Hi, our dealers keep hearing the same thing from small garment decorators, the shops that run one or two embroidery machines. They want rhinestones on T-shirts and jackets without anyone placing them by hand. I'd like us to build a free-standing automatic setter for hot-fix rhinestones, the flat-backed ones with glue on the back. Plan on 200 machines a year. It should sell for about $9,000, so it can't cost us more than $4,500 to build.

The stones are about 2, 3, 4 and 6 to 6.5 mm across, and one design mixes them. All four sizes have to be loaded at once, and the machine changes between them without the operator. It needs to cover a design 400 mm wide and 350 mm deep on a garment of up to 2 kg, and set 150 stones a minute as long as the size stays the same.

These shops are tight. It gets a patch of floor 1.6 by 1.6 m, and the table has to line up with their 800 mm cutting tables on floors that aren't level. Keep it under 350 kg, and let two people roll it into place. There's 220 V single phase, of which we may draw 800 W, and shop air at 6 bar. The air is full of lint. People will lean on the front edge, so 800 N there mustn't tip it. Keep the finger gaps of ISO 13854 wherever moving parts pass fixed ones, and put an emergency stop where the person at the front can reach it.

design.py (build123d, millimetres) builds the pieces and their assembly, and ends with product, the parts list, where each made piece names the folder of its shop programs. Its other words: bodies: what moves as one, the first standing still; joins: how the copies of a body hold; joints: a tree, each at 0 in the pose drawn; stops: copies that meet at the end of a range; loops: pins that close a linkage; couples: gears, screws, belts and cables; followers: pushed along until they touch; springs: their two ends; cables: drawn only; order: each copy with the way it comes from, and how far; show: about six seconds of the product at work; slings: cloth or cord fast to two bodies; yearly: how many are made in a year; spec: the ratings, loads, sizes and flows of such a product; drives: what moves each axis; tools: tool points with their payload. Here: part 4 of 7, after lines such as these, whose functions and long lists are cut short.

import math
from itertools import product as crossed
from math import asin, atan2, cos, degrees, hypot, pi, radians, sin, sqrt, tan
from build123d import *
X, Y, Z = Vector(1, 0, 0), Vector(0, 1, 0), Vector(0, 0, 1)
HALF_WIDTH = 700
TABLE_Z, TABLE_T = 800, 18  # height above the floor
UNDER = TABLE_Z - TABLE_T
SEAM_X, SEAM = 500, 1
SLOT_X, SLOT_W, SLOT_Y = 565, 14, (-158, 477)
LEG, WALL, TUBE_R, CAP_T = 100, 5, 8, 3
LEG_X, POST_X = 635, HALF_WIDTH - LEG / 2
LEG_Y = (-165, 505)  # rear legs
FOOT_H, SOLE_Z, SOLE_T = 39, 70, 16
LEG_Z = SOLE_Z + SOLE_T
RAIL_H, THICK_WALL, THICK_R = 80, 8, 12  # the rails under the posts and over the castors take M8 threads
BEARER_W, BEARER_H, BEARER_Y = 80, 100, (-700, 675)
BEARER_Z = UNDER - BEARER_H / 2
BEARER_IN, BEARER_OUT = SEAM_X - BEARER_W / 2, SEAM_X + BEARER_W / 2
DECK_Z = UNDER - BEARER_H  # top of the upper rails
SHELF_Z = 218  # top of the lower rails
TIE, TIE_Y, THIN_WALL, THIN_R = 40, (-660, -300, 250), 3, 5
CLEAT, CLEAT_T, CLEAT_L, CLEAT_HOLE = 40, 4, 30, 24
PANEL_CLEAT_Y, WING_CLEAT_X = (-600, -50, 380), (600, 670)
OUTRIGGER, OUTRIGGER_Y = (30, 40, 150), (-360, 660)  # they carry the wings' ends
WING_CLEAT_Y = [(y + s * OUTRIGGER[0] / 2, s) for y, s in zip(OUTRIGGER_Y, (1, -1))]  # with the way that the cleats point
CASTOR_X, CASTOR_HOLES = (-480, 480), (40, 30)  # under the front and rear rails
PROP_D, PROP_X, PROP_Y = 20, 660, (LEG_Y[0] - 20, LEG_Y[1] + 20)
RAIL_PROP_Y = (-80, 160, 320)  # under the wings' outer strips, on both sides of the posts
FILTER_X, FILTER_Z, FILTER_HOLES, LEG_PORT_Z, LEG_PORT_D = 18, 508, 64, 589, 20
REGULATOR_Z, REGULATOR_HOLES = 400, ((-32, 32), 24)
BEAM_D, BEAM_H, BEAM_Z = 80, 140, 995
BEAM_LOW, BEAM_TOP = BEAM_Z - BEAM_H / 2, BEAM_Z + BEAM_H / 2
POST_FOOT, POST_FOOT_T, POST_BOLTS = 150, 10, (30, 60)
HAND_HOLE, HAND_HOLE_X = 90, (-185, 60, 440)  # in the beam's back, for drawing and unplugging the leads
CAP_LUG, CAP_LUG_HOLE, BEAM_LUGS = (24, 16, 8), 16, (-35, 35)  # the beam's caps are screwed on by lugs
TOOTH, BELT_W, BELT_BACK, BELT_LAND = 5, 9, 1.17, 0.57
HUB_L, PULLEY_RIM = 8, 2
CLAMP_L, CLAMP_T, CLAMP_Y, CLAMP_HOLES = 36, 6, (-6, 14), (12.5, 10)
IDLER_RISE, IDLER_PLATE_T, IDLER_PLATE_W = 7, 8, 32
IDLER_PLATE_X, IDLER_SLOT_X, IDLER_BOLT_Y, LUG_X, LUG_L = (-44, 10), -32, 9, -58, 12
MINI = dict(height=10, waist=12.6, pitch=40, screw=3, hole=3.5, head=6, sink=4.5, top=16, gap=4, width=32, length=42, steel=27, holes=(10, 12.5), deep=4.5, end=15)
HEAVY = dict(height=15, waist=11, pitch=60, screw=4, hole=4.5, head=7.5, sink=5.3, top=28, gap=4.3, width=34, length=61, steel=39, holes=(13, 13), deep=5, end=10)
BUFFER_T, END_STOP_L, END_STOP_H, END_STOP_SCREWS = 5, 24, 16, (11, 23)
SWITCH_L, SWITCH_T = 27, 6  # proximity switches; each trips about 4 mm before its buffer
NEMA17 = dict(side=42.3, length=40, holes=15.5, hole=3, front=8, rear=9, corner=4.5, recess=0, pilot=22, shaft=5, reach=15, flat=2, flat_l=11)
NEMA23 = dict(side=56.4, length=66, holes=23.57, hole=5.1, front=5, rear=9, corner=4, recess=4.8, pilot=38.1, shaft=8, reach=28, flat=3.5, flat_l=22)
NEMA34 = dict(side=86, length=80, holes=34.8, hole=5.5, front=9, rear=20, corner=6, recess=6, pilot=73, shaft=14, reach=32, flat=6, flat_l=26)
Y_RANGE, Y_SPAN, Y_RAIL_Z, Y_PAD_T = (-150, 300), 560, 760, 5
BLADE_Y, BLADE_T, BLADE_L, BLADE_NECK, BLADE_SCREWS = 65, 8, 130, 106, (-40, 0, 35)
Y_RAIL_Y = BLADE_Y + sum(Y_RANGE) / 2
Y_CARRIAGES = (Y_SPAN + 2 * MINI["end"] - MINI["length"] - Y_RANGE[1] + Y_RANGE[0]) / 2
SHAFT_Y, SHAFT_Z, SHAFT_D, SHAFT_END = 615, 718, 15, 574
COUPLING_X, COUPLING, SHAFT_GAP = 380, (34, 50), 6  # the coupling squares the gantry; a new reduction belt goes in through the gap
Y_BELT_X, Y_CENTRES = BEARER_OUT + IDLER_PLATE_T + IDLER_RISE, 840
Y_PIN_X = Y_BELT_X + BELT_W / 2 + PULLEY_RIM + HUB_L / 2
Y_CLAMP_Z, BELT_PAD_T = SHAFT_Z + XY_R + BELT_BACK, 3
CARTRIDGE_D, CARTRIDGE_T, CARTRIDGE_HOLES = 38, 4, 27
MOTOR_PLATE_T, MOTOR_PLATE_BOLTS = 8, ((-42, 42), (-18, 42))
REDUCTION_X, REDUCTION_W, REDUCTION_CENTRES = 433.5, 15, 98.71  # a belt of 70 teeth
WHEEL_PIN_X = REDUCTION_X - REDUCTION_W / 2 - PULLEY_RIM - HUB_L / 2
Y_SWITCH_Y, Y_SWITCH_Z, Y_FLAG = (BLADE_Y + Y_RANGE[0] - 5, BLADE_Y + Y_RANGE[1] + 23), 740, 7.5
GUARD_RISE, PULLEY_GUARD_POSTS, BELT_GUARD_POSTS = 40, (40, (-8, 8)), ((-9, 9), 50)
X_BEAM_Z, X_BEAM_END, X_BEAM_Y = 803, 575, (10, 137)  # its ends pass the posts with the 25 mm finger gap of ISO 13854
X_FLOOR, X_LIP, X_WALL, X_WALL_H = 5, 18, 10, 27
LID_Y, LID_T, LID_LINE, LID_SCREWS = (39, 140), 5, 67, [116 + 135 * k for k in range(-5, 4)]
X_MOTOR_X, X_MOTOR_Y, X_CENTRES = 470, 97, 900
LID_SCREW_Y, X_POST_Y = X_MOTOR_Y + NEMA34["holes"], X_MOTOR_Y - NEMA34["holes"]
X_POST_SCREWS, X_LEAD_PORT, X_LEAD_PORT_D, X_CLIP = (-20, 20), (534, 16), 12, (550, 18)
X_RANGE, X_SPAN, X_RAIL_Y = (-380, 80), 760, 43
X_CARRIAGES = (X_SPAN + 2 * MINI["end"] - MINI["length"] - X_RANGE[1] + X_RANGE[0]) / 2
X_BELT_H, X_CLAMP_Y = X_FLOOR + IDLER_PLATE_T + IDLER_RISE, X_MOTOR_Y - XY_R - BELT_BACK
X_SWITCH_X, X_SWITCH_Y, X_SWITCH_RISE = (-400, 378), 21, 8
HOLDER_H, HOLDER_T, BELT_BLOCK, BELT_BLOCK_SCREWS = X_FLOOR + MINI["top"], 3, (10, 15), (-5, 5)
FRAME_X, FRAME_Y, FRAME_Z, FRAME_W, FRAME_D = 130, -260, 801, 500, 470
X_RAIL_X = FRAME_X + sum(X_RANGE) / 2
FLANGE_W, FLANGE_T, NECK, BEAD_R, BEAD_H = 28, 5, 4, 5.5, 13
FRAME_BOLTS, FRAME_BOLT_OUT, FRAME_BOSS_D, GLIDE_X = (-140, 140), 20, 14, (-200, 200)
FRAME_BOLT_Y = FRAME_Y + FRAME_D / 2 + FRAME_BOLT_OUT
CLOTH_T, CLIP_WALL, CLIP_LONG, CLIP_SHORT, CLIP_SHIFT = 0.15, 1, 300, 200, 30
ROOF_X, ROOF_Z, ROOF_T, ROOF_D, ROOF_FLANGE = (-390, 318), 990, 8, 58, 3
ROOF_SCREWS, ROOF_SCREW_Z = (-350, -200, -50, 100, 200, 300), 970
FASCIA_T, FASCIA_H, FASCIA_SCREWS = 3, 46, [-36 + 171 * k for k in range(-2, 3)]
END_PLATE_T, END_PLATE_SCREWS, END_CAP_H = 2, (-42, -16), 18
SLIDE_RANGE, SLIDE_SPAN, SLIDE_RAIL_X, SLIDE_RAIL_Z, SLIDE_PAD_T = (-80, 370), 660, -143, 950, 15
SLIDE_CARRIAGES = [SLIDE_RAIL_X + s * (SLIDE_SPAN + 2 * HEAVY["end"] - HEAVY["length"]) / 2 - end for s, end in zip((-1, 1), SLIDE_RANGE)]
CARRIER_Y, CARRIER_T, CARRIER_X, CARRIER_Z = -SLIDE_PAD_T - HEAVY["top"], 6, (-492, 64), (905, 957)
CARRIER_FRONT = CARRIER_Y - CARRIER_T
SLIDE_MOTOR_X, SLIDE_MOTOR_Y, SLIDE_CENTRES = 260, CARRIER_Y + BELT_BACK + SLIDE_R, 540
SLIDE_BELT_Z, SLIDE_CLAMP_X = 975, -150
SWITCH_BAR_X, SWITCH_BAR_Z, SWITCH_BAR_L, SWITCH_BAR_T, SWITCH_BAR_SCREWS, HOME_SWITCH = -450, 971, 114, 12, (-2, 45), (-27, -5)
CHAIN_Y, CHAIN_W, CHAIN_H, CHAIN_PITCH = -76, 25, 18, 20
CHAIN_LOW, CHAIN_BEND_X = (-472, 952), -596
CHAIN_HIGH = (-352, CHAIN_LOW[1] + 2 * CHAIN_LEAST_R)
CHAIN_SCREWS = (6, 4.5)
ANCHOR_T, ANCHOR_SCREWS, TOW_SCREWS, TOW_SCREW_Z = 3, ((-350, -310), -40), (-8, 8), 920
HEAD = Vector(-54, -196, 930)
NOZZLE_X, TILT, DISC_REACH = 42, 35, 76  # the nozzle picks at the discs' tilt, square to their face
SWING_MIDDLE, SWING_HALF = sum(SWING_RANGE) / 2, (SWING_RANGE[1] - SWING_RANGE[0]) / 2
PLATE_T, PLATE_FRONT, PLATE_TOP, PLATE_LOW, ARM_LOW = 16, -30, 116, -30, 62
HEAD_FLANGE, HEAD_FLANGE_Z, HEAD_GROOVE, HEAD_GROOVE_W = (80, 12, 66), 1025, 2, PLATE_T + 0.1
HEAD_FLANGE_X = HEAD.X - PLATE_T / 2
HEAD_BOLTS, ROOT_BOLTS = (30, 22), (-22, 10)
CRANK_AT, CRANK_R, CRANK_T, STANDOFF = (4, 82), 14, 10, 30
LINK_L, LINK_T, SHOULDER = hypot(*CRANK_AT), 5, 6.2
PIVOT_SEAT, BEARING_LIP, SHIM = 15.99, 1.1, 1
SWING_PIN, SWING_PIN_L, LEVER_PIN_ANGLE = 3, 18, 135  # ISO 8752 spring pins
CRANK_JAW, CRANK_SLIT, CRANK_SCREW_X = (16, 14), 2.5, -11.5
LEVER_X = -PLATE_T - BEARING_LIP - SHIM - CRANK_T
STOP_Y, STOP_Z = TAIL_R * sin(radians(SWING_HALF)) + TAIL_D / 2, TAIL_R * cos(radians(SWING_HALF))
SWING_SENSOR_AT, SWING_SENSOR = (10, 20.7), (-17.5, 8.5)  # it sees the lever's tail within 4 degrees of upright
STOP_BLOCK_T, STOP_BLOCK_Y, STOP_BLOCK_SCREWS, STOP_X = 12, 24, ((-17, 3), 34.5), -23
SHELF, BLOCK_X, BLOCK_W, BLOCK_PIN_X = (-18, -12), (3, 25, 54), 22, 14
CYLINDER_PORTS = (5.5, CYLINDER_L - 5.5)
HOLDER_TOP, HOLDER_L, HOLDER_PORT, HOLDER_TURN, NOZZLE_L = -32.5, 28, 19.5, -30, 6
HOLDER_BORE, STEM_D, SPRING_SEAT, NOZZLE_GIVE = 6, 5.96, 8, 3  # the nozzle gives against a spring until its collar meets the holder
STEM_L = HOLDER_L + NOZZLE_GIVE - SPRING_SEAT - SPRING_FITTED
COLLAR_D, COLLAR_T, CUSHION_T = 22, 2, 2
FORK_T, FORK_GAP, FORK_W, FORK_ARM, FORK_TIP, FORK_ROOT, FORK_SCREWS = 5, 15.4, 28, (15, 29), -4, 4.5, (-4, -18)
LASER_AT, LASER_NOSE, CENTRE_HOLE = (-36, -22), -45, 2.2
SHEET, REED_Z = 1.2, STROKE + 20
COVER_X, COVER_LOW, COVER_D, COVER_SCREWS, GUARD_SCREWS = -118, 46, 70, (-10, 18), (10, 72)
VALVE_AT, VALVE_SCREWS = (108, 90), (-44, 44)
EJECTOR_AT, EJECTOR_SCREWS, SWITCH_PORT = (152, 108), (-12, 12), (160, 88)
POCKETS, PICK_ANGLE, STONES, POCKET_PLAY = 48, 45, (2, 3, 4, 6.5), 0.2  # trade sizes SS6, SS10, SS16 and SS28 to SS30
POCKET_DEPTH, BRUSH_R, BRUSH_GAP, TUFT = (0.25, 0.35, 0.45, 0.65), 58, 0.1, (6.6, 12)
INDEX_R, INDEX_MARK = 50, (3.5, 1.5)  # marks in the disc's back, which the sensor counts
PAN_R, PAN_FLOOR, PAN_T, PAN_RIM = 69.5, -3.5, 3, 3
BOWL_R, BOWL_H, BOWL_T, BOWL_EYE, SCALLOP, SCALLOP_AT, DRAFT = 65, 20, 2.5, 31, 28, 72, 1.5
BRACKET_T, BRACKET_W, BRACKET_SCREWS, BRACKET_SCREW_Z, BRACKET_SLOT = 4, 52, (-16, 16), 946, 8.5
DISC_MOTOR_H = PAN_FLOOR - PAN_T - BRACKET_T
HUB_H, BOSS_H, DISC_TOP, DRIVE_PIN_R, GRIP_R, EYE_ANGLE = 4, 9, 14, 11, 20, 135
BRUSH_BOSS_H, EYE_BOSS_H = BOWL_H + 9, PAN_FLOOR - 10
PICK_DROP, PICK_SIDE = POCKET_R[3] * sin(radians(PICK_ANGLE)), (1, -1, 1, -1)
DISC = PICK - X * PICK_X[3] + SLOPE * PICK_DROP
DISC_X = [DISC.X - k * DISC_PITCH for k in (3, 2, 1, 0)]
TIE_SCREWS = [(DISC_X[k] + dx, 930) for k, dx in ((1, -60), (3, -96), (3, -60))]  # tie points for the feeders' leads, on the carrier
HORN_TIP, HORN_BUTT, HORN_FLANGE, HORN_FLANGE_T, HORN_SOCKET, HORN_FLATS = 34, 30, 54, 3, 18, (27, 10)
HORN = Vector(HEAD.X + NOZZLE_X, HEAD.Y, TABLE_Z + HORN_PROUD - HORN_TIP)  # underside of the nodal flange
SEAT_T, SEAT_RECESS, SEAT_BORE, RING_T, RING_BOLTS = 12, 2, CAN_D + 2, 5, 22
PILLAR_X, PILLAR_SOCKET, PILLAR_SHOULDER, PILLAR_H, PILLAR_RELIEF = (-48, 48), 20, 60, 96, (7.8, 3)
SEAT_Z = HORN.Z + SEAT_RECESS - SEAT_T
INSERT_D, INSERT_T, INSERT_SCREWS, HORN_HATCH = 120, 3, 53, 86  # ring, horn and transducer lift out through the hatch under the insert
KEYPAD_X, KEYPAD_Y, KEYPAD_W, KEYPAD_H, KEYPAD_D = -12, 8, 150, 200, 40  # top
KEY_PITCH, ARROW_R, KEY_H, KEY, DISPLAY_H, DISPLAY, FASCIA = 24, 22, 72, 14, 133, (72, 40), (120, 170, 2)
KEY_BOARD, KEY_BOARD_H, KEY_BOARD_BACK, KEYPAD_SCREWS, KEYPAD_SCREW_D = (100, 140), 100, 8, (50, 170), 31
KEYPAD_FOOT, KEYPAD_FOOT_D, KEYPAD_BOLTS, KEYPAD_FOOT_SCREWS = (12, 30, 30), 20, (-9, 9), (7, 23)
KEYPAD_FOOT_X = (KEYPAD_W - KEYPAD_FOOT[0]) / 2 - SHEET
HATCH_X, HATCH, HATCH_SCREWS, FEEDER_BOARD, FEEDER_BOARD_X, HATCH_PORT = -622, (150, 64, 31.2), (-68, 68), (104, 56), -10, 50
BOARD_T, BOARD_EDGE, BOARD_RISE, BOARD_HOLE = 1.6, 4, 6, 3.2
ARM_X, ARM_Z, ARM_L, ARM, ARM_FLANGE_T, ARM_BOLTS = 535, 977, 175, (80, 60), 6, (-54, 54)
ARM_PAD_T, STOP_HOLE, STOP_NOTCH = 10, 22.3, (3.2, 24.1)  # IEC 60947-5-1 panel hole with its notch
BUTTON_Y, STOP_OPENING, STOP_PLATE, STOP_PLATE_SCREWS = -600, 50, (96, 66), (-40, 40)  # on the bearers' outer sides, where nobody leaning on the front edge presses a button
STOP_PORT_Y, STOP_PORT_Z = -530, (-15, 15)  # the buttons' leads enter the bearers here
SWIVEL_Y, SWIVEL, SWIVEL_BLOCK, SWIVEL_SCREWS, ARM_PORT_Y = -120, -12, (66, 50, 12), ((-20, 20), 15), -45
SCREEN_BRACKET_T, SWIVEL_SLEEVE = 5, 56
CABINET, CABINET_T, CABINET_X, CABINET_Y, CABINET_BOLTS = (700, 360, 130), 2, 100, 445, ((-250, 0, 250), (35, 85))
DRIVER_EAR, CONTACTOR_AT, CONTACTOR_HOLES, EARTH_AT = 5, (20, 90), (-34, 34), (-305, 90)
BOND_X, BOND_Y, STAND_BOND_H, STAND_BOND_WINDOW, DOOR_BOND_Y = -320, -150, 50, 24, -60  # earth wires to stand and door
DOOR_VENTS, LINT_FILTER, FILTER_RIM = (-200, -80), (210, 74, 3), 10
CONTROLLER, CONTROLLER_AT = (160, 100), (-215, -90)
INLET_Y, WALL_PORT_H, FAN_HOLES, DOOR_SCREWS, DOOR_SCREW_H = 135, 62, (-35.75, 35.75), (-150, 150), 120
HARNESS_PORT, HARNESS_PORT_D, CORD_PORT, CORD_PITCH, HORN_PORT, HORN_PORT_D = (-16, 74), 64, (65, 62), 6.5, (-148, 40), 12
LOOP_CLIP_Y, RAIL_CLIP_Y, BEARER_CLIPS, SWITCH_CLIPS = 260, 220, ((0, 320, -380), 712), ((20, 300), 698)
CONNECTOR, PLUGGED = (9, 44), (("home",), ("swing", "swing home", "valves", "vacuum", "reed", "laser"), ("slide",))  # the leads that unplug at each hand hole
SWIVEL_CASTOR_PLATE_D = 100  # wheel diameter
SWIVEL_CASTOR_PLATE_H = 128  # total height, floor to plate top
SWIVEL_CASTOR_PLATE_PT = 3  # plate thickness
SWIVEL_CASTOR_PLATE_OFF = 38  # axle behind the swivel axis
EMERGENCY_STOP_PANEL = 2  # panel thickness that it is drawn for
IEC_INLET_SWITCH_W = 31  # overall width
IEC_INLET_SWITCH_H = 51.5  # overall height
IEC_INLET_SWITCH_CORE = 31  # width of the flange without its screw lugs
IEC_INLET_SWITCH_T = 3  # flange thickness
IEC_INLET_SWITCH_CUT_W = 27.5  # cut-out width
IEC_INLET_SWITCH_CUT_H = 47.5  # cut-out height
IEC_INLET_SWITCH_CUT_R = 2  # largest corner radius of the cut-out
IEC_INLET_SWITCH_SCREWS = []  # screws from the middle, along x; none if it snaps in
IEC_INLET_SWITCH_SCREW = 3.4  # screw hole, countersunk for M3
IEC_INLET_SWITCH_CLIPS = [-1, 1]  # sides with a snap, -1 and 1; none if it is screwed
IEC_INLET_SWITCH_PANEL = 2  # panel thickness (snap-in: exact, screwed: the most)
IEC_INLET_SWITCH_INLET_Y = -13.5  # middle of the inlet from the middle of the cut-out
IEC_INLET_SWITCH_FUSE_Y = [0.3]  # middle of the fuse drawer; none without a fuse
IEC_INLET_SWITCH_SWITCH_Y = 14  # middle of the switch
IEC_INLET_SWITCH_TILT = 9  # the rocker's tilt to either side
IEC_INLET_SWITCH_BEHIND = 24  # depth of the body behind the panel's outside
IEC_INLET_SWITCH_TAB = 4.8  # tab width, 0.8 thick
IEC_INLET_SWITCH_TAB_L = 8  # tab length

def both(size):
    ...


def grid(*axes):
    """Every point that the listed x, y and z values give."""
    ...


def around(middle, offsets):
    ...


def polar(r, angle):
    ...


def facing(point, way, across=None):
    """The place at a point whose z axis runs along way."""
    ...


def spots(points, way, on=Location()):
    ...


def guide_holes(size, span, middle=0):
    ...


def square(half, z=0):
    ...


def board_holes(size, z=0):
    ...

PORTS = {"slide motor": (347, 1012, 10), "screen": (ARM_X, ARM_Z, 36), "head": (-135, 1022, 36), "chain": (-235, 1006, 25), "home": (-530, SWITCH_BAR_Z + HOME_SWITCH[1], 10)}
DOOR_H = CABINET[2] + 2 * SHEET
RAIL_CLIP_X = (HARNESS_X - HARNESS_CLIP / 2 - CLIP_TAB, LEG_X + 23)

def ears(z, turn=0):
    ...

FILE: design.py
def make_iec_inlet_switch_inlet():
    floor = IEC_INLET_SWITCH_T - 16.5  # the pins stand on it
    with BuildPart() as inlet:
        with BuildSketch():
            RectangleRounded(IEC_INLET_SWITCH_CORE, IEC_INLET_SWITCH_H, 2)
            for x in IEC_INLET_SWITCH_SCREWS:
                with Locations((x, 0)):
                    Circle(IEC_INLET_SWITCH_W / 2 - abs(x))
            make_hull()
        extrude(amount=IEC_INLET_SWITCH_T)
        with BuildSketch():
            RectangleRounded(IEC_INLET_SWITCH_CUT_W - 0.4, IEC_INLET_SWITCH_CUT_H - 0.4, IEC_INLET_SWITCH_CUT_R + 0.3)
        extrude(amount=-IEC_INLET_SWITCH_BEHIND)
        with BuildSketch(Plane.XY.offset(IEC_INLET_SWITCH_T)):
            with Locations((0, IEC_INLET_SWITCH_INLET_Y)):
                Polygon((-12.3, -8.3), (12.3, -8.3), (12.3, 3.3), (7.3, 8.3), (-7.3, 8.3), (-12.3, 3.3), align=None)
        extrude(amount=-16.5, mode=Mode.SUBTRACT)
        with Locations((-7, IEC_INLET_SWITCH_INLET_Y - 2, floor - 0.5), (7, IEC_INLET_SWITCH_INLET_Y - 2, floor - 0.5), (0, IEC_INLET_SWITCH_INLET_Y + 2, floor - 0.5)):
            Box(2, 4, 15.5, align=(Align.CENTER, Align.CENTER, Align.MIN))
        with Locations((-7, IEC_INLET_SWITCH_INLET_Y - 2, -IEC_INLET_SWITCH_BEHIND), (7, IEC_INLET_SWITCH_INLET_Y - 2, -IEC_INLET_SWITCH_BEHIND), (0, IEC_INLET_SWITCH_INLET_Y + 2, -IEC_INLET_SWITCH_BEHIND), *[(x, IEC_INLET_SWITCH_SWITCH_Y + y, -IEC_INLET_SWITCH_BEHIND) for x in (-4, 4) for y in (-3.5, 3.5)]):
            Box(0.8, IEC_INLET_SWITCH_TAB, 2 * IEC_INLET_SWITCH_TAB_L)
        with Locations((0, IEC_INLET_SWITCH_SWITCH_Y, IEC_INLET_SWITCH_T)):
            Box(19.2, 13, 18, mode=Mode.SUBTRACT)  # the rocker's well
        for x in IEC_INLET_SWITCH_SCREWS:
            with Locations((x, 0, IEC_INLET_SWITCH_T)):
                CounterSinkHole(IEC_INLET_SWITCH_SCREW / 2, 3.2)
        for side in IEC_INLET_SWITCH_CLIPS:  # snaps that spring out behind the panel
            with BuildSketch(Plane.XZ):
                Polygon((side * (IEC_INLET_SWITCH_CUT_W / 2 - 0.5), -IEC_INLET_SWITCH_PANEL - 0.1), (side * (IEC_INLET_SWITCH_CUT_W / 2 + 1), -IEC_INLET_SWITCH_PANEL - 0.1), (side * (IEC_INLET_SWITCH_CUT_W / 2 - 0.5), -IEC_INLET_SWITCH_PANEL - 7), align=None)
            extrude(amount=4, both=True)
        for y in IEC_INLET_SWITCH_FUSE_Y:
            with BuildSketch(Plane.XY.offset(IEC_INLET_SWITCH_T)):
                with Locations((0, y)):
                    Rectangle(24, 8)
                    Rectangle(23, 7, mode=Mode.SUBTRACT)
                with Locations((0, y - 3)):
                    Rectangle(7, 2)  # notch to pull the drawer out
            extrude(amount=-1.5, mode=Mode.SUBTRACT)
    return inlet.part


def make_iec_inlet_switch_rocker():
    with BuildPart() as rocker:
        with BuildSketch(Plane.XZ):
            Polygon((-8.8, 3.2), (0, 1.8), (8.8, 3.2), (8.2, -3), (-8.2, -3), align=None)
        extrude(amount=6.3, both=True)
    return rocker.part.moved(Location((0, IEC_INLET_SWITCH_SWITCH_Y, IEC_INLET_SWITCH_T - 1), (0, -IEC_INLET_SWITCH_TILT, 0)))


# Where the groups stand

HEAD_AT, HORN_AT, X_AT, ARM_AT = Pos(HEAD), Pos(HORN.X, HORN.Y, 0), Pos(0, 0, X_BEAM_Z), Pos(ARM_X, 0, ARM_Z)
CABINET_AT = facing((CABINET_X, CABINET_Y, SHELF_Z + CABINET[1] / 2), Y, -X)
KEYPAD_AT = facing((KEYPAD_X, KEYPAD_Y, BEAM_TOP), Y)
KEYPAD_FEET = spots(grid(around(KEYPAD_X, both(KEYPAD_FOOT_X)), KEYPAD_Y + KEYPAD_FOOT_D, BEAM_TOP), Z)
KEYS_AT = facing((KEYPAD_X, KEYPAD_Y + KEY_BOARD_BACK, BEAM_TOP + KEY_H), -Y)
KEY_BOARD_AT = KEYPAD_AT * facing((0, -KEY_BOARD_H, KEY_BOARD_BACK + BOARD_T), -Z)
HATCH_AT = Pos(HATCH_X, BEAM_D / 2, BEAM_TOP)
FEEDER_BOARD_AT = HATCH_AT * Pos(FEEDER_BOARD_X, 0, BOARD_RISE)
CONTROLLER_PLACE = CABINET_AT * Pos(*CONTROLLER_AT, CABINET_T + BOARD_RISE)
STOP_PLATES = [facing((s * BEARER_OUT, BUTTON_Y, BEARER_Z), X * s, Y * s) for s in both(1)]
STOPS = [at * Pos(0, 0, CAP_T + 1) for at in STOP_PLATES]
STOP_GROMMETS = [*spots(grid(BEARER_IN, STOP_PORT_Y, around(BEARER_Z, STOP_PORT_Z)), -X), facing((-BEARER_IN, STOP_PORT_Y, BEARER_Z + STOP_PORT_Z[1]), X)]
SWIVEL_AT = ARM_AT * Pos(0, SWIVEL_Y, ARM[1] / 2) * Rot(0, 0, SWIVEL)
KNOB_AT = ARM_AT * facing((0, SWIVEL_Y, ARM[1] / 2 - THIN_WALL - SWIVEL_SLEEVE), -Z)
GLAND_AT = CABINET_AT * facing((-CABINET[0] / 2, *CORD_PORT), -X)
DOOR_FIXINGS = [CABINET_AT * facing((s * CABINET[0] / 2, y, DOOR_SCREW_H), X * s) for s in both(1) for y in DOOR_SCREWS]
EARTHS = [CABINET_AT * facing(at, way) for at, way in (((*EARTH_AT, CABINET_T), Z), ((BOND_X, BOND_Y, CABINET_T), Z), ((BOND_X, DOOR_BOND_Y, DOOR_H - SHEET), -Z),
                                                       ((BOND_X, -CABINET[1] / 2, STAND_BOND_H), Y))]
FAN_AT = CABINET_AT * facing((CABINET[0] / 2 - CABINET_T, 0, WALL_PORT_H), -X, Z)
INLET_AT = CABINET_AT * facing((-CABINET[0] / 2, INLET_Y, WALL_PORT_H), -X, Z)
FILTER_AT = facing((LEG_X + FILTER_X, LEG_Y[0] - LEG / 2, FILTER_Z), -Y)
REGULATOR_AT = facing((LEG_X, LEG_Y[0] + LEG / 2, REGULATOR_Z), Y, -X)
CASTORS = [Pos(x, y, SHELF_Z - RAIL_H) * Rot(0, 0, 180 * (x < 0)) for x, y in grid(CASTOR_X, LEG_Y)]
POST_FEET = [facing((s * LEG_X, BEAM_D / 2, DECK_Z), Z, X * s) for s in both(1)]
CAP_LUGS = [facing((s * (HALF_WIDTH - CAP_T - CAP_LUG_HOLE), BEAM_D - WALL, BEAM_Z + z), Y, X * -s) for s in both(1) for z in BEAM_LUGS]
LINT_FILTER_AT = CABINET_AT * facing((0, 0, DOOR_H), -Z) * Pos(*DOOR_VENTS)
CONNECTORS = {name: facing((x, 14 + 10.4 * k, BEAM_LOW + WALL + CONNECTOR[0] / 2), X) for x, names in zip(HAND_HOLE_X, PLUGGED) for k, name in enumerate(names)}
CASTOR_AXLE = Pos(-SWIVEL_CASTOR_PLATE_OFF, 0, SWIVEL_CASTOR_PLATE_D / 2 - SWIVEL_CASTOR_PLATE_H)
CLEATS = [*[facing((s * BEARER_IN, y, UNDER), Y * -s, X * -s) for s in both(1) for y in PANEL_CLEAT_Y],
          *[facing((s * x, y, UNDER), X * -way, Y * way) for s in both(1) for y, way in WING_CLEAT_Y for x in WING_CLEAT_X]]
Y_GUIDES = [facing((s * (BEARER_OUT + Y_PAD_T), Y_RAIL_Y, Y_RAIL_Z), X * s) for s in both(1)]
Y_BLOCKS = [g * Pos(BLADE_Y - Y_RAIL_Y + y, 0, 0) for g in Y_GUIDES for y in both(Y_CARRIAGES)]
Y_CLAMPS = [facing((s * Y_BELT_X, BLADE_Y, Y_CLAMP_Z), -Z, Y * s) for s in both(1)]
CARTRIDGES = [facing((x, SHAFT_Y, SHAFT_Z), way) for x, way in ((-BEARER_OUT, -X), (BEARER_OUT, X), (BEARER_IN, -X))]
Y_TENSIONERS = [facing((s * BEARER_OUT, SHAFT_Y - Y_CENTRES, SHAFT_Z), X * s) for s in both(1)]
TENSIONERS = [*Y_TENSIONERS, X_AT * Pos(X_MOTOR_X - X_CENTRES, X_MOTOR_Y, X_FLOOR)]
IDLERS = [t * Pos(0, 0, IDLER_PLATE_T + IDLER_RISE) for t in TENSIONERS]
Y_MOTOR_AT = facing((BEARER_IN, SHAFT_Y, SHAFT_Z - REDUCTION_CENTRES), -X, -Y)
PINION_AT = Y_MOTOR_AT * Pos(0, 0, BEARER_IN - REDUCTION_X) * Rot(0, 180, 0)
PULLEY_GUARDS = [at * facing((0, 0, GUARD_RISE + SHEET), -Z, X * s) for s, places in ((1, Y_TENSIONERS), (-1, CARTRIDGES[:2])) for at in places]
BELT_GUARD_AT = Y_MOTOR_AT * facing((0, REDUCTION_CENTRES, MOTOR_PLATE_T + GUARD_RISE + SHEET), -Z)
X_GUIDE = X_AT * Pos(X_RAIL_X, X_RAIL_Y, X_FLOOR)
X_BLOCKS = [X_GUIDE * Pos(FRAME_X - X_RAIL_X + x, 0, 0) for x in both(X_CARRIAGES)]
X_CLAMP = X_AT * facing((FRAME_X, X_CLAMP_Y, X_BELT_H), Y)
X_MOTOR_AT = X_AT * facing((X_MOTOR_X, X_MOTOR_Y, X_WALL_H + LID_T), -Z, Y)
X_PULLEY_AT = X_MOTOR_AT * Pos(0, 0, X_WALL_H + LID_T - X_BELT_H)
FRAME_AT = Pos(FRAME_X, FRAME_Y, FRAME_Z)
BACK_BAR, LEFT_BAR, FRONT_BAR, RIGHT_BAR = [FRAME_AT * Rot(0, 0, 90 * k) * Pos(0, (FRAME_D, FRAME_W)[k % 2] / 2, 0) for k in range(4)]
SLIDE_GUIDE = facing((SLIDE_RAIL_X, -SLIDE_PAD_T, SLIDE_RAIL_Z), -Y)
SLIDE_BLOCKS = [SLIDE_GUIDE * Pos(x - SLIDE_RAIL_X, 0, 0) for x in SLIDE_CARRIAGES]
SLIDE_MOTOR_AT = facing((SLIDE_MOTOR_X, SLIDE_MOTOR_Y, ROOF_Z), -Z)
SLIDE_PULLEY_AT = SLIDE_MOTOR_AT * Pos(0, 0, ROOF_Z - SLIDE_BELT_Z)
SLIDE_IDLER_AT = Pos(-SLIDE_CENTRES, 0, 0) * SLIDE_PULLEY_AT
SWITCH_BAR_AT = Pos(SWITCH_BAR_X, 0, SWITCH_BAR_Z)
SWITCHES = [*spots(grid(BEARER_OUT, Y_SWITCH_Y, Y_SWITCH_Z), X), *spots(grid(X_SWITCH_X, X_SWITCH_Y, X_FLOOR + X_SWITCH_RISE), Z, X_AT),
            SWITCH_BAR_AT * facing((HOME_SWITCH[0], -SWITCH_BAR_T, HOME_SWITCH[1]), -Y)]
TOW_AT, ANCHOR_AT = Pos(CHAIN_LOW[0], CHAIN_Y, CHAIN_LOW[1] - CHAIN_H / 2), Pos(CHAIN_HIGH[0], CHAIN_Y, ROOF_Z)
FEEDERS = [Pos(x, DISC.Y, DISC.Z) * Rot(TILT, 0, 0) for x in DISC_X]
PANS = [f * Rot(0, 0, (180 - 2 * PICK_ANGLE) * (side > 0)) for f, side in zip(FEEDERS, PICK_SIDE)]
BOWLS = [pan * Rot(0, 0, PICK_ANGLE) for pan in PANS]
BRACKET_FIXINGS = spots([(x + dx, CARRIER_FRONT - BRACKET_T, BRACKET_SCREW_Z) for x in DISC_X for dx in BRACKET_SCREWS], -Y)
HEAD_FLANGE_AT = facing((HEAD_FLANGE_X, 0, HEAD_FLANGE_Z), -Y)
PIVOT_ENDS = [HEAD_AT * facing((0, 0, 0), X), HEAD_AT * facing((-PLATE_T, 0, 0), -X)]
SWING_MOTOR_AT = HEAD_AT * facing((-PLATE_T - STANDOFF, *CRANK_AT), X, Z)
LEVER_AT, CRANK_PLACE = [HEAD_AT * facing((LEVER_X, *at), X) * Rot(0, 0, -SWING_MIDDLE) for at in ((0, 0), CRANK_AT)]
LINK_PINS = [at * facing((CRANK_R, 0, 0), -Z) for at in (LEVER_AT, CRANK_PLACE)]
CYLINDER_AT = HEAD_AT * Pos(NOZZLE_X, 0, SHELF[1])
THROTTLES = [CYLINDER_AT * facing((0, 7.5, z), Y, Z) for z in CYLINDER_PORTS]
HOLDER_AT = HEAD_AT * Pos(NOZZLE_X, 0, HOLDER_TOP) * Rot(0, 0, HOLDER_TURN)
NOZZLE_AT = HOLDER_AT * Pos(0, 0, -HOLDER_L - NOZZLE_GIVE)
FORK_AT = HEAD_AT * Rot(TILT, 0, 0)
BARB_AT = HOLDER_AT * facing((0, -6, -HOLDER_PORT), -Y)
LASER_PLACE = HEAD_AT * Pos(NOZZLE_X, *LASER_AT) * Rot(degrees(atan2(-LASER_AT[0], HEAD.Z + LASER_AT[1] - FRAME_Z)), 0, 0)
VALVE_PLACE = HEAD_AT * facing((-PLATE_T, *VALVE_AT), -X, -Y)
EJECTOR_PLACE = HEAD_AT * facing((0, *EJECTOR_AT), X)
HARNESS_CLIP_AT = facing((RAIL_CLIP_X[0], RAIL_CLIP_Y, DECK_Z - RAIL_H), -Z)
LEAD_CLIPS = [X_AT * facing((X_CLIP[0], X_BEAM_Y[1], X_CLIP[1]), Y), facing((SEAM_X, LOOP_CLIP_Y, DECK_Z), -Z, -X), facing((RAIL_CLIP_X[1], RAIL_CLIP_Y - 40, DECK_Z - RAIL_H), -Z),
              *[facing((BEARER_IN, y, BEARER_CLIPS[1]), -X, -Z) for y in BEARER_CLIPS[0]]]
WIRE_CLIPS = [facing(p, X, -Z) for p in grid(BEARER_OUT, *SWITCH_CLIPS)]
RAIL_ENDS = [rail * Rot(0, 0, turn) * Pos(span / 2 + size["end"], 0, 0)
             for rail, size, span in (*[(g, MINI, Y_SPAN) for g in Y_GUIDES], (X_GUIDE, MINI, X_SPAN), (SLIDE_GUIDE, HEAVY, SLIDE_SPAN)) for turn in (180, 0)]


def each(places, points, way=Z):
    return [at for place in places for at in spots(points, way, place)]


def beam_ports(*names):
    return [facing((PORTS[name][0], 0, PORTS[name][1]), -Y) for name in names]


def tensioner_screws(z):
    return grid((IDLER_SLOT_X, LUG_X), both(IDLER_BOLT_Y), z)


def guide_screws(size, span):
    return grid(guide_holes(size, span), 0, size["height"] - size["sink"])


def guard_posts(z):
    return each(PULLEY_GUARDS, grid(*PULLEY_GUARD_POSTS, z), -Z) + each([BELT_GUARD_AT], grid(*BELT_GUARD_POSTS, z), -Z)


def carriage_screws(size, plate):
    return grid(both(size["holes"][0]), both(size["holes"][1]), size["top"] + plate)


def hub_screw(pulley, width, motor, length):
    return each([pulley], [(0, motor["flat"] + length, width / 2 + PULLEY_RIM + HUB_L / 2)], Y)

def placed(piece, places):
    return [place * piece for place in places]


AT = {
    # Stand
    "Leg": [Pos(x, y, LEG_Z) for x, y in grid(both(LEG_X), LEG_Y) if x < 0 or y > 0],
    "Filter leg": [Pos(LEG_X, LEG_Y[0], LEG_Z)],
    "Leg cap": spots(grid(both(LEG_X), LEG_Y, DECK_Z), Z),
    "Wing prop": spots(grid(both(PROP_X), PROP_Y, DECK_Z + CAP_T), Z),
    "Rail prop": spots(grid(both(PROP_X), RAIL_PROP_Y, DECK_Z), Z),
    "Sole plate": spots(grid(both(LEG_X), LEG_Y, SOLE_Z), Z),
    "Left post rail": [Pos(-LEG_X, 0, DECK_Z - RAIL_H / 2)],
    "Right post rail": [Pos(LEG_X, 0, DECK_Z - RAIL_H / 2)],
    "Side rail": spots(grid(both(LEG_X), 0, SHELF_Z - RAIL_H / 2), Z),
    "Castor rail": [Pos(0, LEG_Y[0], SHELF_Z - RAIL_H / 2)],
    "Cross rail": [Pos(0, LEG_Y[1], DECK_Z - RAIL_H / 2)],
    "Horn rail": [Pos(0, LEG_Y[0], DECK_Z - RAIL_H / 2)],
    "Cabinet rail": [Pos(0, LEG_Y[1], SHELF_Z - RAIL_H / 2)],
    "Left bearer": [Pos(-SEAM_X, 0, BEARER_Z)],
    "Right bearer": [Pos(SEAM_X, 0, BEARER_Z)],
    "Bearer cap": spots(grid(both(SEAM_X), (BEARER_Y[0] - CAP_T, BEARER_Y[1]), BEARER_Z), Y),
    "Tie": spots(grid(0, TIE_Y, UNDER - TIE / 2), Z),
    "Outrigger": [facing((s * BEARER_OUT, y, UNDER - OUTRIGGER[1] / 2), Z, X * s) for s in both(1) for y in OUTRIGGER_Y],
    "Cleat": CLEATS,
    "Y rail pad": Y_GUIDES,
    "Foot": spots(grid(both(LEG_X), LEG_Y, FOOT_H), Z),
    "Foot base": spots(grid(both(LEG_X), LEG_Y, FOOT_H), Z),
    "Foot nut": spots(grid(both(LEG_X), LEG_Y, SOLE_Z), -Z),
    "Castor": CASTORS,
    "Castor fork": CASTORS,
    "Castor wheel": CASTORS,
    "Castor screw": each(CASTORS, grid(both(CASTOR_HOLES[0]), both(CASTOR_HOLES[1]), -SWIVEL_CASTOR_PLATE_PT), -Z),
    # Bridge and table
    "Beam": [Pos(0, 0, BEAM_Z)],
    "Beam cap": [facing((s * (HALF_WIDTH - CAP_T), BEAM_D / 2, BEAM_Z), X * s) for s in both(1)],
    "Cap lug": CAP_LUGS,
    "Cap screw": each(CAP_LUGS, [(0, 0, WALL)]),
    "Post": spots(grid(both(POST_X), BEAM_D / 2, DECK_Z + POST_FOOT_T), Z),
    "Post foot": POST_FEET,
    "Post washer": each(POST_FEET, grid(both(POST_BOLTS[0]), both(POST_BOLTS[1]), POST_FOOT_T)),
    "Post bolt": each(POST_FEET, grid(both(POST_BOLTS[0]), both(POST_BOLTS[1]), POST_FOOT_T + 1.6)),
    "Arm pad": [ARM_AT * facing((0, 0, 0), -Y)],
    "Slide rail pad": [SLIDE_GUIDE],
    "Middle panel": [Pos(0, 0, TABLE_Z)],
    "Left wing": [Pos(-SLOT_X, 0, TABLE_Z)],
    "Right wing": [Pos(SLOT_X, 0, TABLE_Z)],
    "Table screw": each(CLEATS, [(CLEAT_HOLE, CLEAT_T, 0)], Y),
    # Ultrasonic stack
    "Pillar screw": spots(grid(PILLAR_X, 0, DECK_Z - WALL), -Z, HORN_AT),
    "Horn pillar": spots(grid(PILLAR_X, 0, DECK_Z), Z, HORN_AT),
    "Horn seat": [HORN_AT * Pos(0, 0, SEAT_Z)],
    "Seat nut": spots(grid(PILLAR_X, 0, (SEAT_Z - 5, SEAT_Z + SEAT_T)), Z, HORN_AT),
    "Horn": [Pos(HORN)],
    "Transducer": [Pos(HORN - Z * HORN_BUTT)],
    "Horn ring": [Pos(HORN + Z * HORN_FLANGE_T)],
    "Ring screw": spots(square(RING_BOLTS, HORN.Z + HORN_FLANGE_T + RING_T), Z, HORN_AT),
    "Table insert": [HORN_AT * Pos(0, 0, TABLE_Z)],
    "Insert screw": spots([(*polar(INSERT_SCREWS, 120 * k), TABLE_Z) for k in range(3)], Z, HORN_AT),
    # Y axis
    "Y rail": Y_GUIDES,
    "Y carriage": Y_BLOCKS,
    "Y rail screw": each(Y_GUIDES, guide_screws(MINI, Y_SPAN)),
    "End stop": RAIL_ENDS,
    "Buffer": RAIL_ENDS,
    "End stop screw": each(RAIL_ENDS, grid(END_STOP_SCREWS, 0, END_STOP_H)),
    "Y blade": spots(grid(both(SLOT_X), BLADE_Y, Y_RAIL_Z), X),
    "Blade screw": each(Y_BLOCKS, carriage_screws(MINI, BLADE_T)),
    "Bearing cartridge": CARTRIDGES,
    "Cartridge screw": each(CARTRIDGES, grid(both(CARTRIDGE_HOLES), 0, CARTRIDGE_T)),
    "Shaft bearing": each(CARTRIDGES, [(0, 0, CARTRIDGE_T - 9)]),
    "Shaft bearing inner ring": each(CARTRIDGES, [(0, 0, CARTRIDGE_T - 9)]),
    "Shaft spacer": each(CARTRIDGES[:2], [(0, 0, CARTRIDGE_T)]),
    "Wheel spacer": each(CARTRIDGES[2:], [(0, 0, CARTRIDGE_T)]),
    "Drive shaft": [Pos(0, SHAFT_Y, SHAFT_Z)],
    "Shaft coupling": [facing((COUPLING_X, SHAFT_Y, SHAFT_Z), X)],
    "Cross shaft": [Pos(0, SHAFT_Y, SHAFT_Z)],
    "Y pulley": [facing((s * Y_BELT_X, SHAFT_Y, SHAFT_Z), X * s) for s in both(1)],
    "Y wheel": [facing((REDUCTION_X, SHAFT_Y, SHAFT_Z), -X)],
    "Pulley pin": spots(grid((-Y_PIN_X, Y_PIN_X, WHEEL_PIN_X), SHAFT_Y, SHAFT_Z - 13), Z),
    "Y motor plate": [Y_MOTOR_AT],
    "Motor plate washer": each([Y_MOTOR_AT], grid(MOTOR_PLATE_BOLTS[0], around(REDUCTION_CENTRES, MOTOR_PLATE_BOLTS[1]), MOTOR_PLATE_T)),
    "Motor plate screw": each([Y_MOTOR_AT], grid(MOTOR_PLATE_BOLTS[0], around(REDUCTION_CENTRES, MOTOR_PLATE_BOLTS[1]), MOTOR_PLATE_T + 2)),
    "Y motor": [Y_MOTOR_AT],
    "Y motor stator": [Y_MOTOR_AT],
    "Y motor shaft": [Y_MOTOR_AT],
    "Y motor screw": each([Y_MOTOR_AT], square(NEMA34["holes"], -NEMA34["front"]), -Z),
    "Y pinion": [PINION_AT],
    "Pinion set screw": hub_screw(PINION_AT, REDUCTION_W, NEMA34, 6),
    "Reduction belt": [facing((REDUCTION_X - REDUCTION_W / 2, SHAFT_Y, SHAFT_Z - REDUCTION_CENTRES), X, Z)],
    "Idler plate": TENSIONERS,
    "Tension lug": each(TENSIONERS, [(LUG_X, 0, 0)]),
    "Tensioner screw": each(TENSIONERS, tensioner_screws(IDLER_PLATE_T + 1)),
    "Tensioner washer": each(TENSIONERS, tensioner_screws(IDLER_PLATE_T)),
    "Pull screw": each(TENSIONERS, [(LUG_X - LUG_L / 2, 0, IDLER_PLATE_T / 2)], -X),
    "Idler stud": IDLERS,
    "Idler": IDLERS,
    "Y belt": each(IDLERS[:2], [(0, 0, -BELT_W / 2)]),
    "Belt pad": Y_CLAMPS,
    "Belt clamp": [*Y_CLAMPS, X_CLAMP],
    "Y clamp screw": each(Y_CLAMPS, grid(both(CLAMP_HOLES[0]), CLAMP_HOLES[1], CLAMP_T)),
    "Proximity switch": SWITCHES,
    "Switch screw": each([*SWITCHES[:2], SWITCHES[4]], [(0, 0, SWITCH_T)]),
    "X switch spacer": each(SWITCHES[2:4], [(0, 0, -X_SWITCH_RISE)]),
    "X switch screw": each(SWITCHES[2:4], [(0, 0, SWITCH_T)]),
    "Pulley guard": PULLEY_GUARDS,
    "Belt guard": [BELT_GUARD_AT],
    "Guard standoff": guard_posts(GUARD_RISE + SHEET),
    "Guard screw": guard_posts(0),
    # X axis
    "X beam": [X_AT],
    "X beam screw": spots(grid(both(SLOT_X), around(BLADE_Y, BLADE_SCREWS), X_FLOOR), Z, X_AT),
    "X rail": [X_GUIDE],
    "X carriage": X_BLOCKS,
    "X rail screw": each([X_GUIDE], guide_screws(MINI, X_SPAN)),
    "X tensioner nut": each(TENSIONERS[2:], tensioner_screws(-X_FLOOR), -Z),
    "X motor post": [X_AT * Pos(X_MOTOR_X, X_POST_Y, X_FLOOR)],
    "X post screw": spots(grid(around(X_MOTOR_X, X_POST_SCREWS), X_POST_Y, 0), -Z, X_AT),
    "X lid": [X_AT * Pos(0, 0, X_WALL_H)],
    "X motor plate": [X_AT * Pos(0, 0, X_WALL_H)],
    "Lid screw": spots(grid(LID_SCREWS, LID_SCREW_Y, X_WALL_H + LID_T - 2), Z, X_AT),
    "X motor": [X_MOTOR_AT],
    "X motor stator": [X_MOTOR_AT],
    "X motor shaft": [X_MOTOR_AT],
    "X motor screw": each([X_MOTOR_AT], square(NEMA34["holes"], -NEMA34["front"]), -Z),
    "X pulley": [X_PULLEY_AT],
    "X pulley set screw": hub_screw(X_PULLEY_AT, BELT_W, NEMA34, 6),
    "X belt": each(IDLERS[2:], [(0, 0, -BELT_W / 2)]),
    "Frame holder": [X_AT * Pos(FRAME_X, 0, HOLDER_H)],
    "Holder screw": each(X_BLOCKS, carriage_screws(MINI, HOLDER_T)),
    "X belt block": [X_AT * Pos(FRAME_X, X_CLAMP_Y, HOLDER_H)],
    "Belt block screw": spots(grid(around(FRAME_X, BELT_BLOCK_SCREWS), X_CLAMP_Y - BELT_BLOCK[0] / 2, HOLDER_H + HOLDER_T), Z, X_AT),
    "X clamp screw": each([X_CLAMP], grid(both(CLAMP_HOLES[0]), CLAMP_HOLES[1], CLAMP_T)),
    # Cloth frame
    "Frame bar": [BACK_BAR, FRONT_BAR],
    "Frame side": [LEFT_BAR, RIGHT_BAR],
    "Frame boss": each([BACK_BAR], grid(FRAME_BOLTS, FRAME_BOLT_OUT, FLANGE_T)),
    "Frame screw": spots(grid(around(FRAME_X, FRAME_BOLTS), FRAME_BOLT_Y, HOLDER_H + HOLDER_T), Z, X_AT),
    "Cloth": [FRAME_AT],
    "Frame glide": each([FRONT_BAR], grid(GLIDE_X, FRAME_BOLT_OUT, 0)),
    "Long clip": [FRONT_BAR * Pos(0, 0, BEAD_H), BACK_BAR * Pos(-CLIP_SHIFT, 0, BEAD_H)],
    "Short clip": [LEFT_BAR * Pos(-CLIP_SHIFT, 0, BEAD_H)],
    "Grey clip": [RIGHT_BAR * Pos(CLIP_SHIFT, 0, BEAD_H)],
    # Colour slide
    "Slide rail": [SLIDE_GUIDE],
    "Slide carriage": SLIDE_BLOCKS,
    "Slide rail screw": each([SLIDE_GUIDE], guide_screws(HEAVY, SLIDE_SPAN)),
    "Switch bar": [SWITCH_BAR_AT],
    "Switch bar screw": spots(grid(SWITCH_BAR_SCREWS, -SWITCH_BAR_T, 0), -Y, SWITCH_BAR_AT),
    "Slide roof": [Pos(0, 0, ROOF_Z)],
    "Roof screw": spots(grid(ROOF_SCREWS, -ROOF_FLANGE, ROOF_SCREW_Z), -Y),
    "Slide cover": [Pos(0, -ROOF_D, ROOF_Z)],
    "Slide cover screw": spots(grid(FASCIA_SCREWS, -ROOF_D - FASCIA_T, ROOF_Z - ROOF_T / 2), -Y),

    "Slide end plate": [facing((ROOF_X[1], 0, ROOF_Z), X)],
    "Slide end cap": [facing((ROOF_X[0] - END_PLATE_T, 0, ROOF_Z), X)],
    "End plate screw": [at for x, s in zip(ROOF_X, both(1)) for at in spots(grid(x + s * END_PLATE_T, END_PLATE_SCREWS, ROOF_Z - ROOF_T / 2), X * s)],
    "Slide motor": [SLIDE_MOTOR_AT],
    "Slide motor stator": [SLIDE_MOTOR_AT],
    "Slide motor shaft": [SLIDE_MOTOR_AT],
    "Slide motor screw": each([SLIDE_MOTOR_AT], square(NEMA23["holes"], -NEMA23["front"]), -Z),
    "Slide pulley": [SLIDE_PULLEY_AT],
    "Slide pulley set screw": hub_screw(SLIDE_PULLEY_AT, BELT_W, NEMA23, 5),
    "Slide idler stud": [SLIDE_IDLER_AT],
    "Slide idler": [SLIDE_IDLER_AT],
    "Idler nut": [Pos(SLIDE_MOTOR_X - SLIDE_CENTRES, SLIDE_MOTOR_Y, ROOF_Z)],
    "Slide belt": [SLIDE_IDLER_AT * Pos(0, 0, -BELT_W / 2)],
    "Disc carrier": [facing((0, CARRIER_Y, SLIDE_RAIL_Z), -Y)],
    "Carrier screw": each(SLIDE_BLOCKS, carriage_screws(HEAVY, CARRIER_T)),
    "Lead tie screw": spots([(x, CARRIER_FRONT, z) for x, z in TIE_SCREWS], -Y),
    "Slide belt clamp": [facing((SLIDE_CLAMP_X, CARRIER_Y, SLIDE_BELT_Z), Y)],
    "Slide clamp screw": spots(grid(around(SLIDE_CLAMP_X, both(CLAMP_HOLES[0])), CARRIER_FRONT, SLIDE_BELT_Z - CLAMP_HOLES[1]), -Y),
    "Chain anchor": [ANCHOR_AT],
    "Anchor screw": spots(grid(*ANCHOR_SCREWS, ROOF_Z + ANCHOR_T), Z),
    "Chain tow": [TOW_AT],
    "Tow screw": spots(grid(around(CHAIN_LOW[0], TOW_SCREWS), CARRIER_FRONT - ANCHOR_T, TOW_SCREW_Z), -Y),
    "Cable chain": [facing((CHAIN_LOW[0], CHAIN_Y, CHAIN_LOW[1]), -Y)],
    "Chain screw": each([TOW_AT, ANCHOR_AT * Pos(0, 0, ANCHOR_T)], grid(CHAIN_SCREWS[0], both(CHAIN_SCREWS[1]), 2.5)),
    # Feeders
    "Feeder bracket": FEEDERS,
    "Bracket washer": BRACKET_FIXINGS,
    "Bracket screw": each(BRACKET_FIXINGS, [(0, 0, 0.8)]),
    "Disc motor": each(FEEDERS, [(0, 0, DISC_MOTOR_H)]),
    "Disc motor stator": each(FEEDERS, [(0, 0, DISC_MOTOR_H)]),
    "Disc motor shaft": [f * Pos(0, 0, DISC_MOTOR_H) * Rot(0, 0, 180) for f in FEEDERS],
    "Feeder pan": PANS,
    "Pan insert": each(BOWLS, ears(PAN_FLOOR)),
    "Pan screw": each(FEEDERS, square(NEMA17["holes"], PAN_FLOOR)),
    "Disc sensor": each(PANS, [(*polar(INDEX_R, EYE_ANGLE), EYE_BOSS_H)]),
    "Hub washer": each(FEEDERS, [(0, 0, PAN_FLOOR)]),
    "Disc hub": FEEDERS,
    "Hub set screw": each(FEEDERS, [(0, -NEMA17["flat"] - 10, 0.5)], -Y),
    "Drive pin": each(FEEDERS, [(0, DRIVE_PIN_R, -2)]),
    "Disc 2 mm": FEEDERS[:1],
    "Disc 3 mm": FEEDERS[1:2],
    "Disc 4 mm": FEEDERS[2:3],
    "Disc 6 mm": FEEDERS[3:],
    "Grip stud": each(FEEDERS, grid(both(GRIP_R), 0, BOSS_H)),
    "Hand screw": each(FEEDERS, [(0, 0, DISC_TOP)]),
    "Feeder bowl": BOWLS,
    "Bowl lip": BOWLS,
    "Bowl screw": each(BOWLS, ears(PAN_FLOOR + BOWL_T)),
    "Brush": each(BOWLS, [(BRUSH_R, 0, 0)]),
    "Brush tuft": each(BOWLS, [(BRUSH_R, 0, 0)]),
    "Brush nut": each(BOWLS, [(BRUSH_R, 0, BRUSH_BOSS_H)]),
    # Head
    "Head flange": [HEAD_FLANGE_AT],
    "Head dowel": each([HEAD_FLANGE_AT], grid(both(HEAD_BOLTS[0]), 0, -WALL)),
    "Head bolt": each([HEAD_FLANGE_AT], grid(both(HEAD_BOLTS[0]), both(HEAD_BOLTS[1]), HEAD_FLANGE[1])),
    "Root bolt": each([HEAD_FLANGE_AT], grid(0, ROOT_BOLTS, 6.5), -Z),
    "Head plate": [HEAD_AT],
    "Pivot bearing": PIVOT_ENDS,
    "Pivot bearing inner ring": each(PIVOT_ENDS, [(0, 0, BEARING_LIP - 5)]),
    "Pivot shaft": PIVOT_ENDS[:1],
    "Pivot shim": each(PIVOT_ENDS[1:], [(0, 0, BEARING_LIP)]),
    "Swing block": [HEAD_AT],
    "Swing lever": [LEVER_AT],
    "Swing crank": [CRANK_PLACE],
    "Swing pin": [HEAD_AT * facing((BLOCK_PIN_X, SWING_PIN_L / 2, 0), -Y), LEVER_AT * Rot(0, 0, LEVER_PIN_ANGLE) * facing((-SWING_PIN_L / 2, 0, CRANK_T / 2), X)],
    "Crank screw": [CRANK_PLACE * facing((CRANK_SCREW_X, CRANK_JAW[1] / 2, CRANK_T / 2), Y)],
    "Swing sensor": [HEAD_AT * facing((0, *SWING_SENSOR_AT), X)],
    "Swing link": [facing(LINK_PINS[0].position - X * (SHOULDER - LINK_T) / 2, -X, (0, *CRANK_AT))],
    "Link bush": each(LINK_PINS, [(0, 0, 0.1)]),
    "Link pin": LINK_PINS,
    "Stop block": [HEAD_AT * facing((-PLATE_T, 0, 0), X)],
    "Stop block screw": spots(grid(-PLATE_T - STOP_BLOCK_T, *STOP_BLOCK_SCREWS), -X, HEAD_AT),
    "Stop screw": [HEAD_AT * facing((STOP_X, s * (STOP_Y + 16), STOP_Z), Y * s) for s in both(1)],
    "Stop nut": [HEAD_AT * facing((STOP_X, s * STOP_BLOCK_Y, STOP_Z), Y * s, Z) for s in both(1)],
    "Motor standoff": each([SWING_MOTOR_AT], square(NEMA23["holes"], STANDOFF), -Z),
    "Swing motor": [SWING_MOTOR_AT],
    "Swing motor stator": [SWING_MOTOR_AT],
    "Swing motor shaft": [SWING_MOTOR_AT],
    "Swing motor screw": each([SWING_MOTOR_AT], square(NEMA23["holes"], -NEMA23["front"]), -Z),
    "Plunge cylinder": [CYLINDER_AT],
    "Plunge rod": [CYLINDER_AT],
    "Cylinder nut": [HEAD_AT * facing((NOZZLE_X, 0, SHELF[0]), -Z)],
    "Throttle": THROTTLES,
    "Reed switch": [CYLINDER_AT * Pos(0, 0, REED_Z)],
    "Rod nut": [HOLDER_AT * Pos(0, 0, COLLAR_T)],
    "Stop collar": [HOLDER_AT],
    "Stop cushion": [HOLDER_AT * Pos(0, 0, -CUSHION_T)],
    "Pick stop": [FORK_AT],
    "Pick stop screw": each([FORK_AT], grid(FORK_T, sum(FORK_ARM) / 2, FORK_SCREWS), X),
    "Nozzle holder": [HOLDER_AT],
    "Nozzle": [NOZZLE_AT],
    "Nozzle spring": [NOZZLE_AT * Pos(0, 0, STEM_L)],
    "Nozzle screw": [HOLDER_AT * facing((0, 6, -HOLDER_PORT), Y)],
    "Vacuum barb": [BARB_AT],
    "Laser holder": [LASER_PLACE * facing((0, 0, 0), X)],
    "Laser pointer": [LASER_PLACE],
    "Laser set screw": [HEAD_AT * facing((-PLATE_T / 2, LASER_AT[0] - 3.97 - 5, LASER_AT[1]), -Y), LASER_PLACE * facing((4.5 + 5, 0, 0), X)],
    "Valve island": [VALVE_PLACE],
    "Valve coils": [VALVE_PLACE],
    "Valve screw": each([VALVE_PLACE], grid(VALVE_SCREWS, 0, 20)),
    "Ejector": [EJECTOR_PLACE],
    "Vacuum filter": each([EJECTOR_PLACE], [(10, 44, 10)], Y),
    "Vacuum switch": [EJECTOR_PLACE],
    "Ejector screw": each([EJECTOR_PLACE], grid(EJECTOR_SCREWS, 0, 20)),
    "Head cover": [HEAD_AT],
    "Cover bumper": [HEAD_AT * Pos(COVER_X + 28, CRANK_AT[0], PLATE_TOP)],
    "Link guard": [HEAD_AT],
    "Head cover screw": spots(grid(-PLATE_T / 2, COVER_SCREWS, PLATE_TOP + SHEET), Z, HEAD_AT) + spots(grid(-PLATE_T / 2, PLATE_FRONT - SHEET, GUARD_SCREWS), -Y, HEAD_AT),
    # Keypad and feeder board
    "Keypad case": [KEYPAD_AT],
    "Keypad back": [KEYPAD_AT],
    "Keypad fascia": [KEYPAD_AT],
    "Keypad foot": KEYPAD_FEET,
    "Keypad bolt": each(KEYPAD_FEET, grid(0, KEYPAD_BOLTS, KEYPAD_FOOT[2])),
    "Keypad foot screw": [KEYPAD_AT * facing((s * KEYPAD_W / 2, -h, KEYPAD_FOOT_D), X * s) for s in both(1) for h in KEYPAD_FOOT_SCREWS],
    "Keypad screw": [KEYPAD_AT * facing((s * KEYPAD_W / 2, -h, KEYPAD_SCREW_D), X * s) for s in both(1) for h in KEYPAD_SCREWS],
    "Keypad standoff": each([KEY_BOARD_AT], board_holes(KEY_BOARD, BOARD_T + KEY_BOARD_BACK), -Z),
    "Keypad board": [KEY_BOARD_AT],
    "Keypad board screw": each([KEY_BOARD_AT], board_holes(KEY_BOARD), -Z),
    "Function key": each([KEYS_AT], [(-KEY_PITCH, KEY_PITCH, 0), (KEY_PITCH, KEY_PITCH, 0), (-KEY_PITCH, -KEY_PITCH, 0)]),
    "Arrow key": [KEYS_AT * Rot(0, 0, 90 * k) * Pos(ARROW_R, 0, 0) for k in range(4)],
    "Halt key": [KEYS_AT],
    "Start key": [KEYS_AT * Pos(KEY_PITCH, -KEY_PITCH, 0)],
    "Keypad display": [KEYS_AT * Pos(0, DISPLAY_H - KEY_H, 0)],
    "Feeder board": [FEEDER_BOARD_AT],
    "Board standoff": each([FEEDER_BOARD_AT], board_holes(FEEDER_BOARD, -BOARD_RISE)),
    "Board screw": each([CONTROLLER_PLACE], board_holes(CONTROLLER, BOARD_T)) + each([FEEDER_BOARD_AT], board_holes(FEEDER_BOARD, BOARD_T)),
    "Board cover": [HATCH_AT * facing((0, 0, HATCH[2]), -Z)],
    "Cover standoff": each([HATCH_AT], grid(HATCH_SCREWS, 0, 0)),
    "Board cover screw": each([HATCH_AT], grid(HATCH_SCREWS, 0, HATCH[2])),
    # Screen and stop button
    "Screen arm": [ARM_AT],
    "Arm flange": [ARM_AT * facing((0, -ARM_PAD_T, 0), -Y)],
    "Arm cap": [ARM_AT * facing((0, CAP_T - ARM_L, 0), -Y)],
    "Stop plate": STOP_PLATES,
    "Stop plate screw": each(STOP_PLATES, grid(STOP_PLATE_SCREWS, 0, CAP_T)),
    "Arm bolt": spots(grid(ARM_BOLTS, -ARM_PAD_T - ARM_FLANGE_T, 0), -Y, ARM_AT),
    "Stop label": each(STOPS, [(0, 0, -1)]),
    "Emergency stop": STOPS,
    "Emergency stop head": STOPS,
    "Emergency stop nut": each(STOPS, [(0, 0, EMERGENCY_STOP_PANEL - 1 - CAP_T)]),
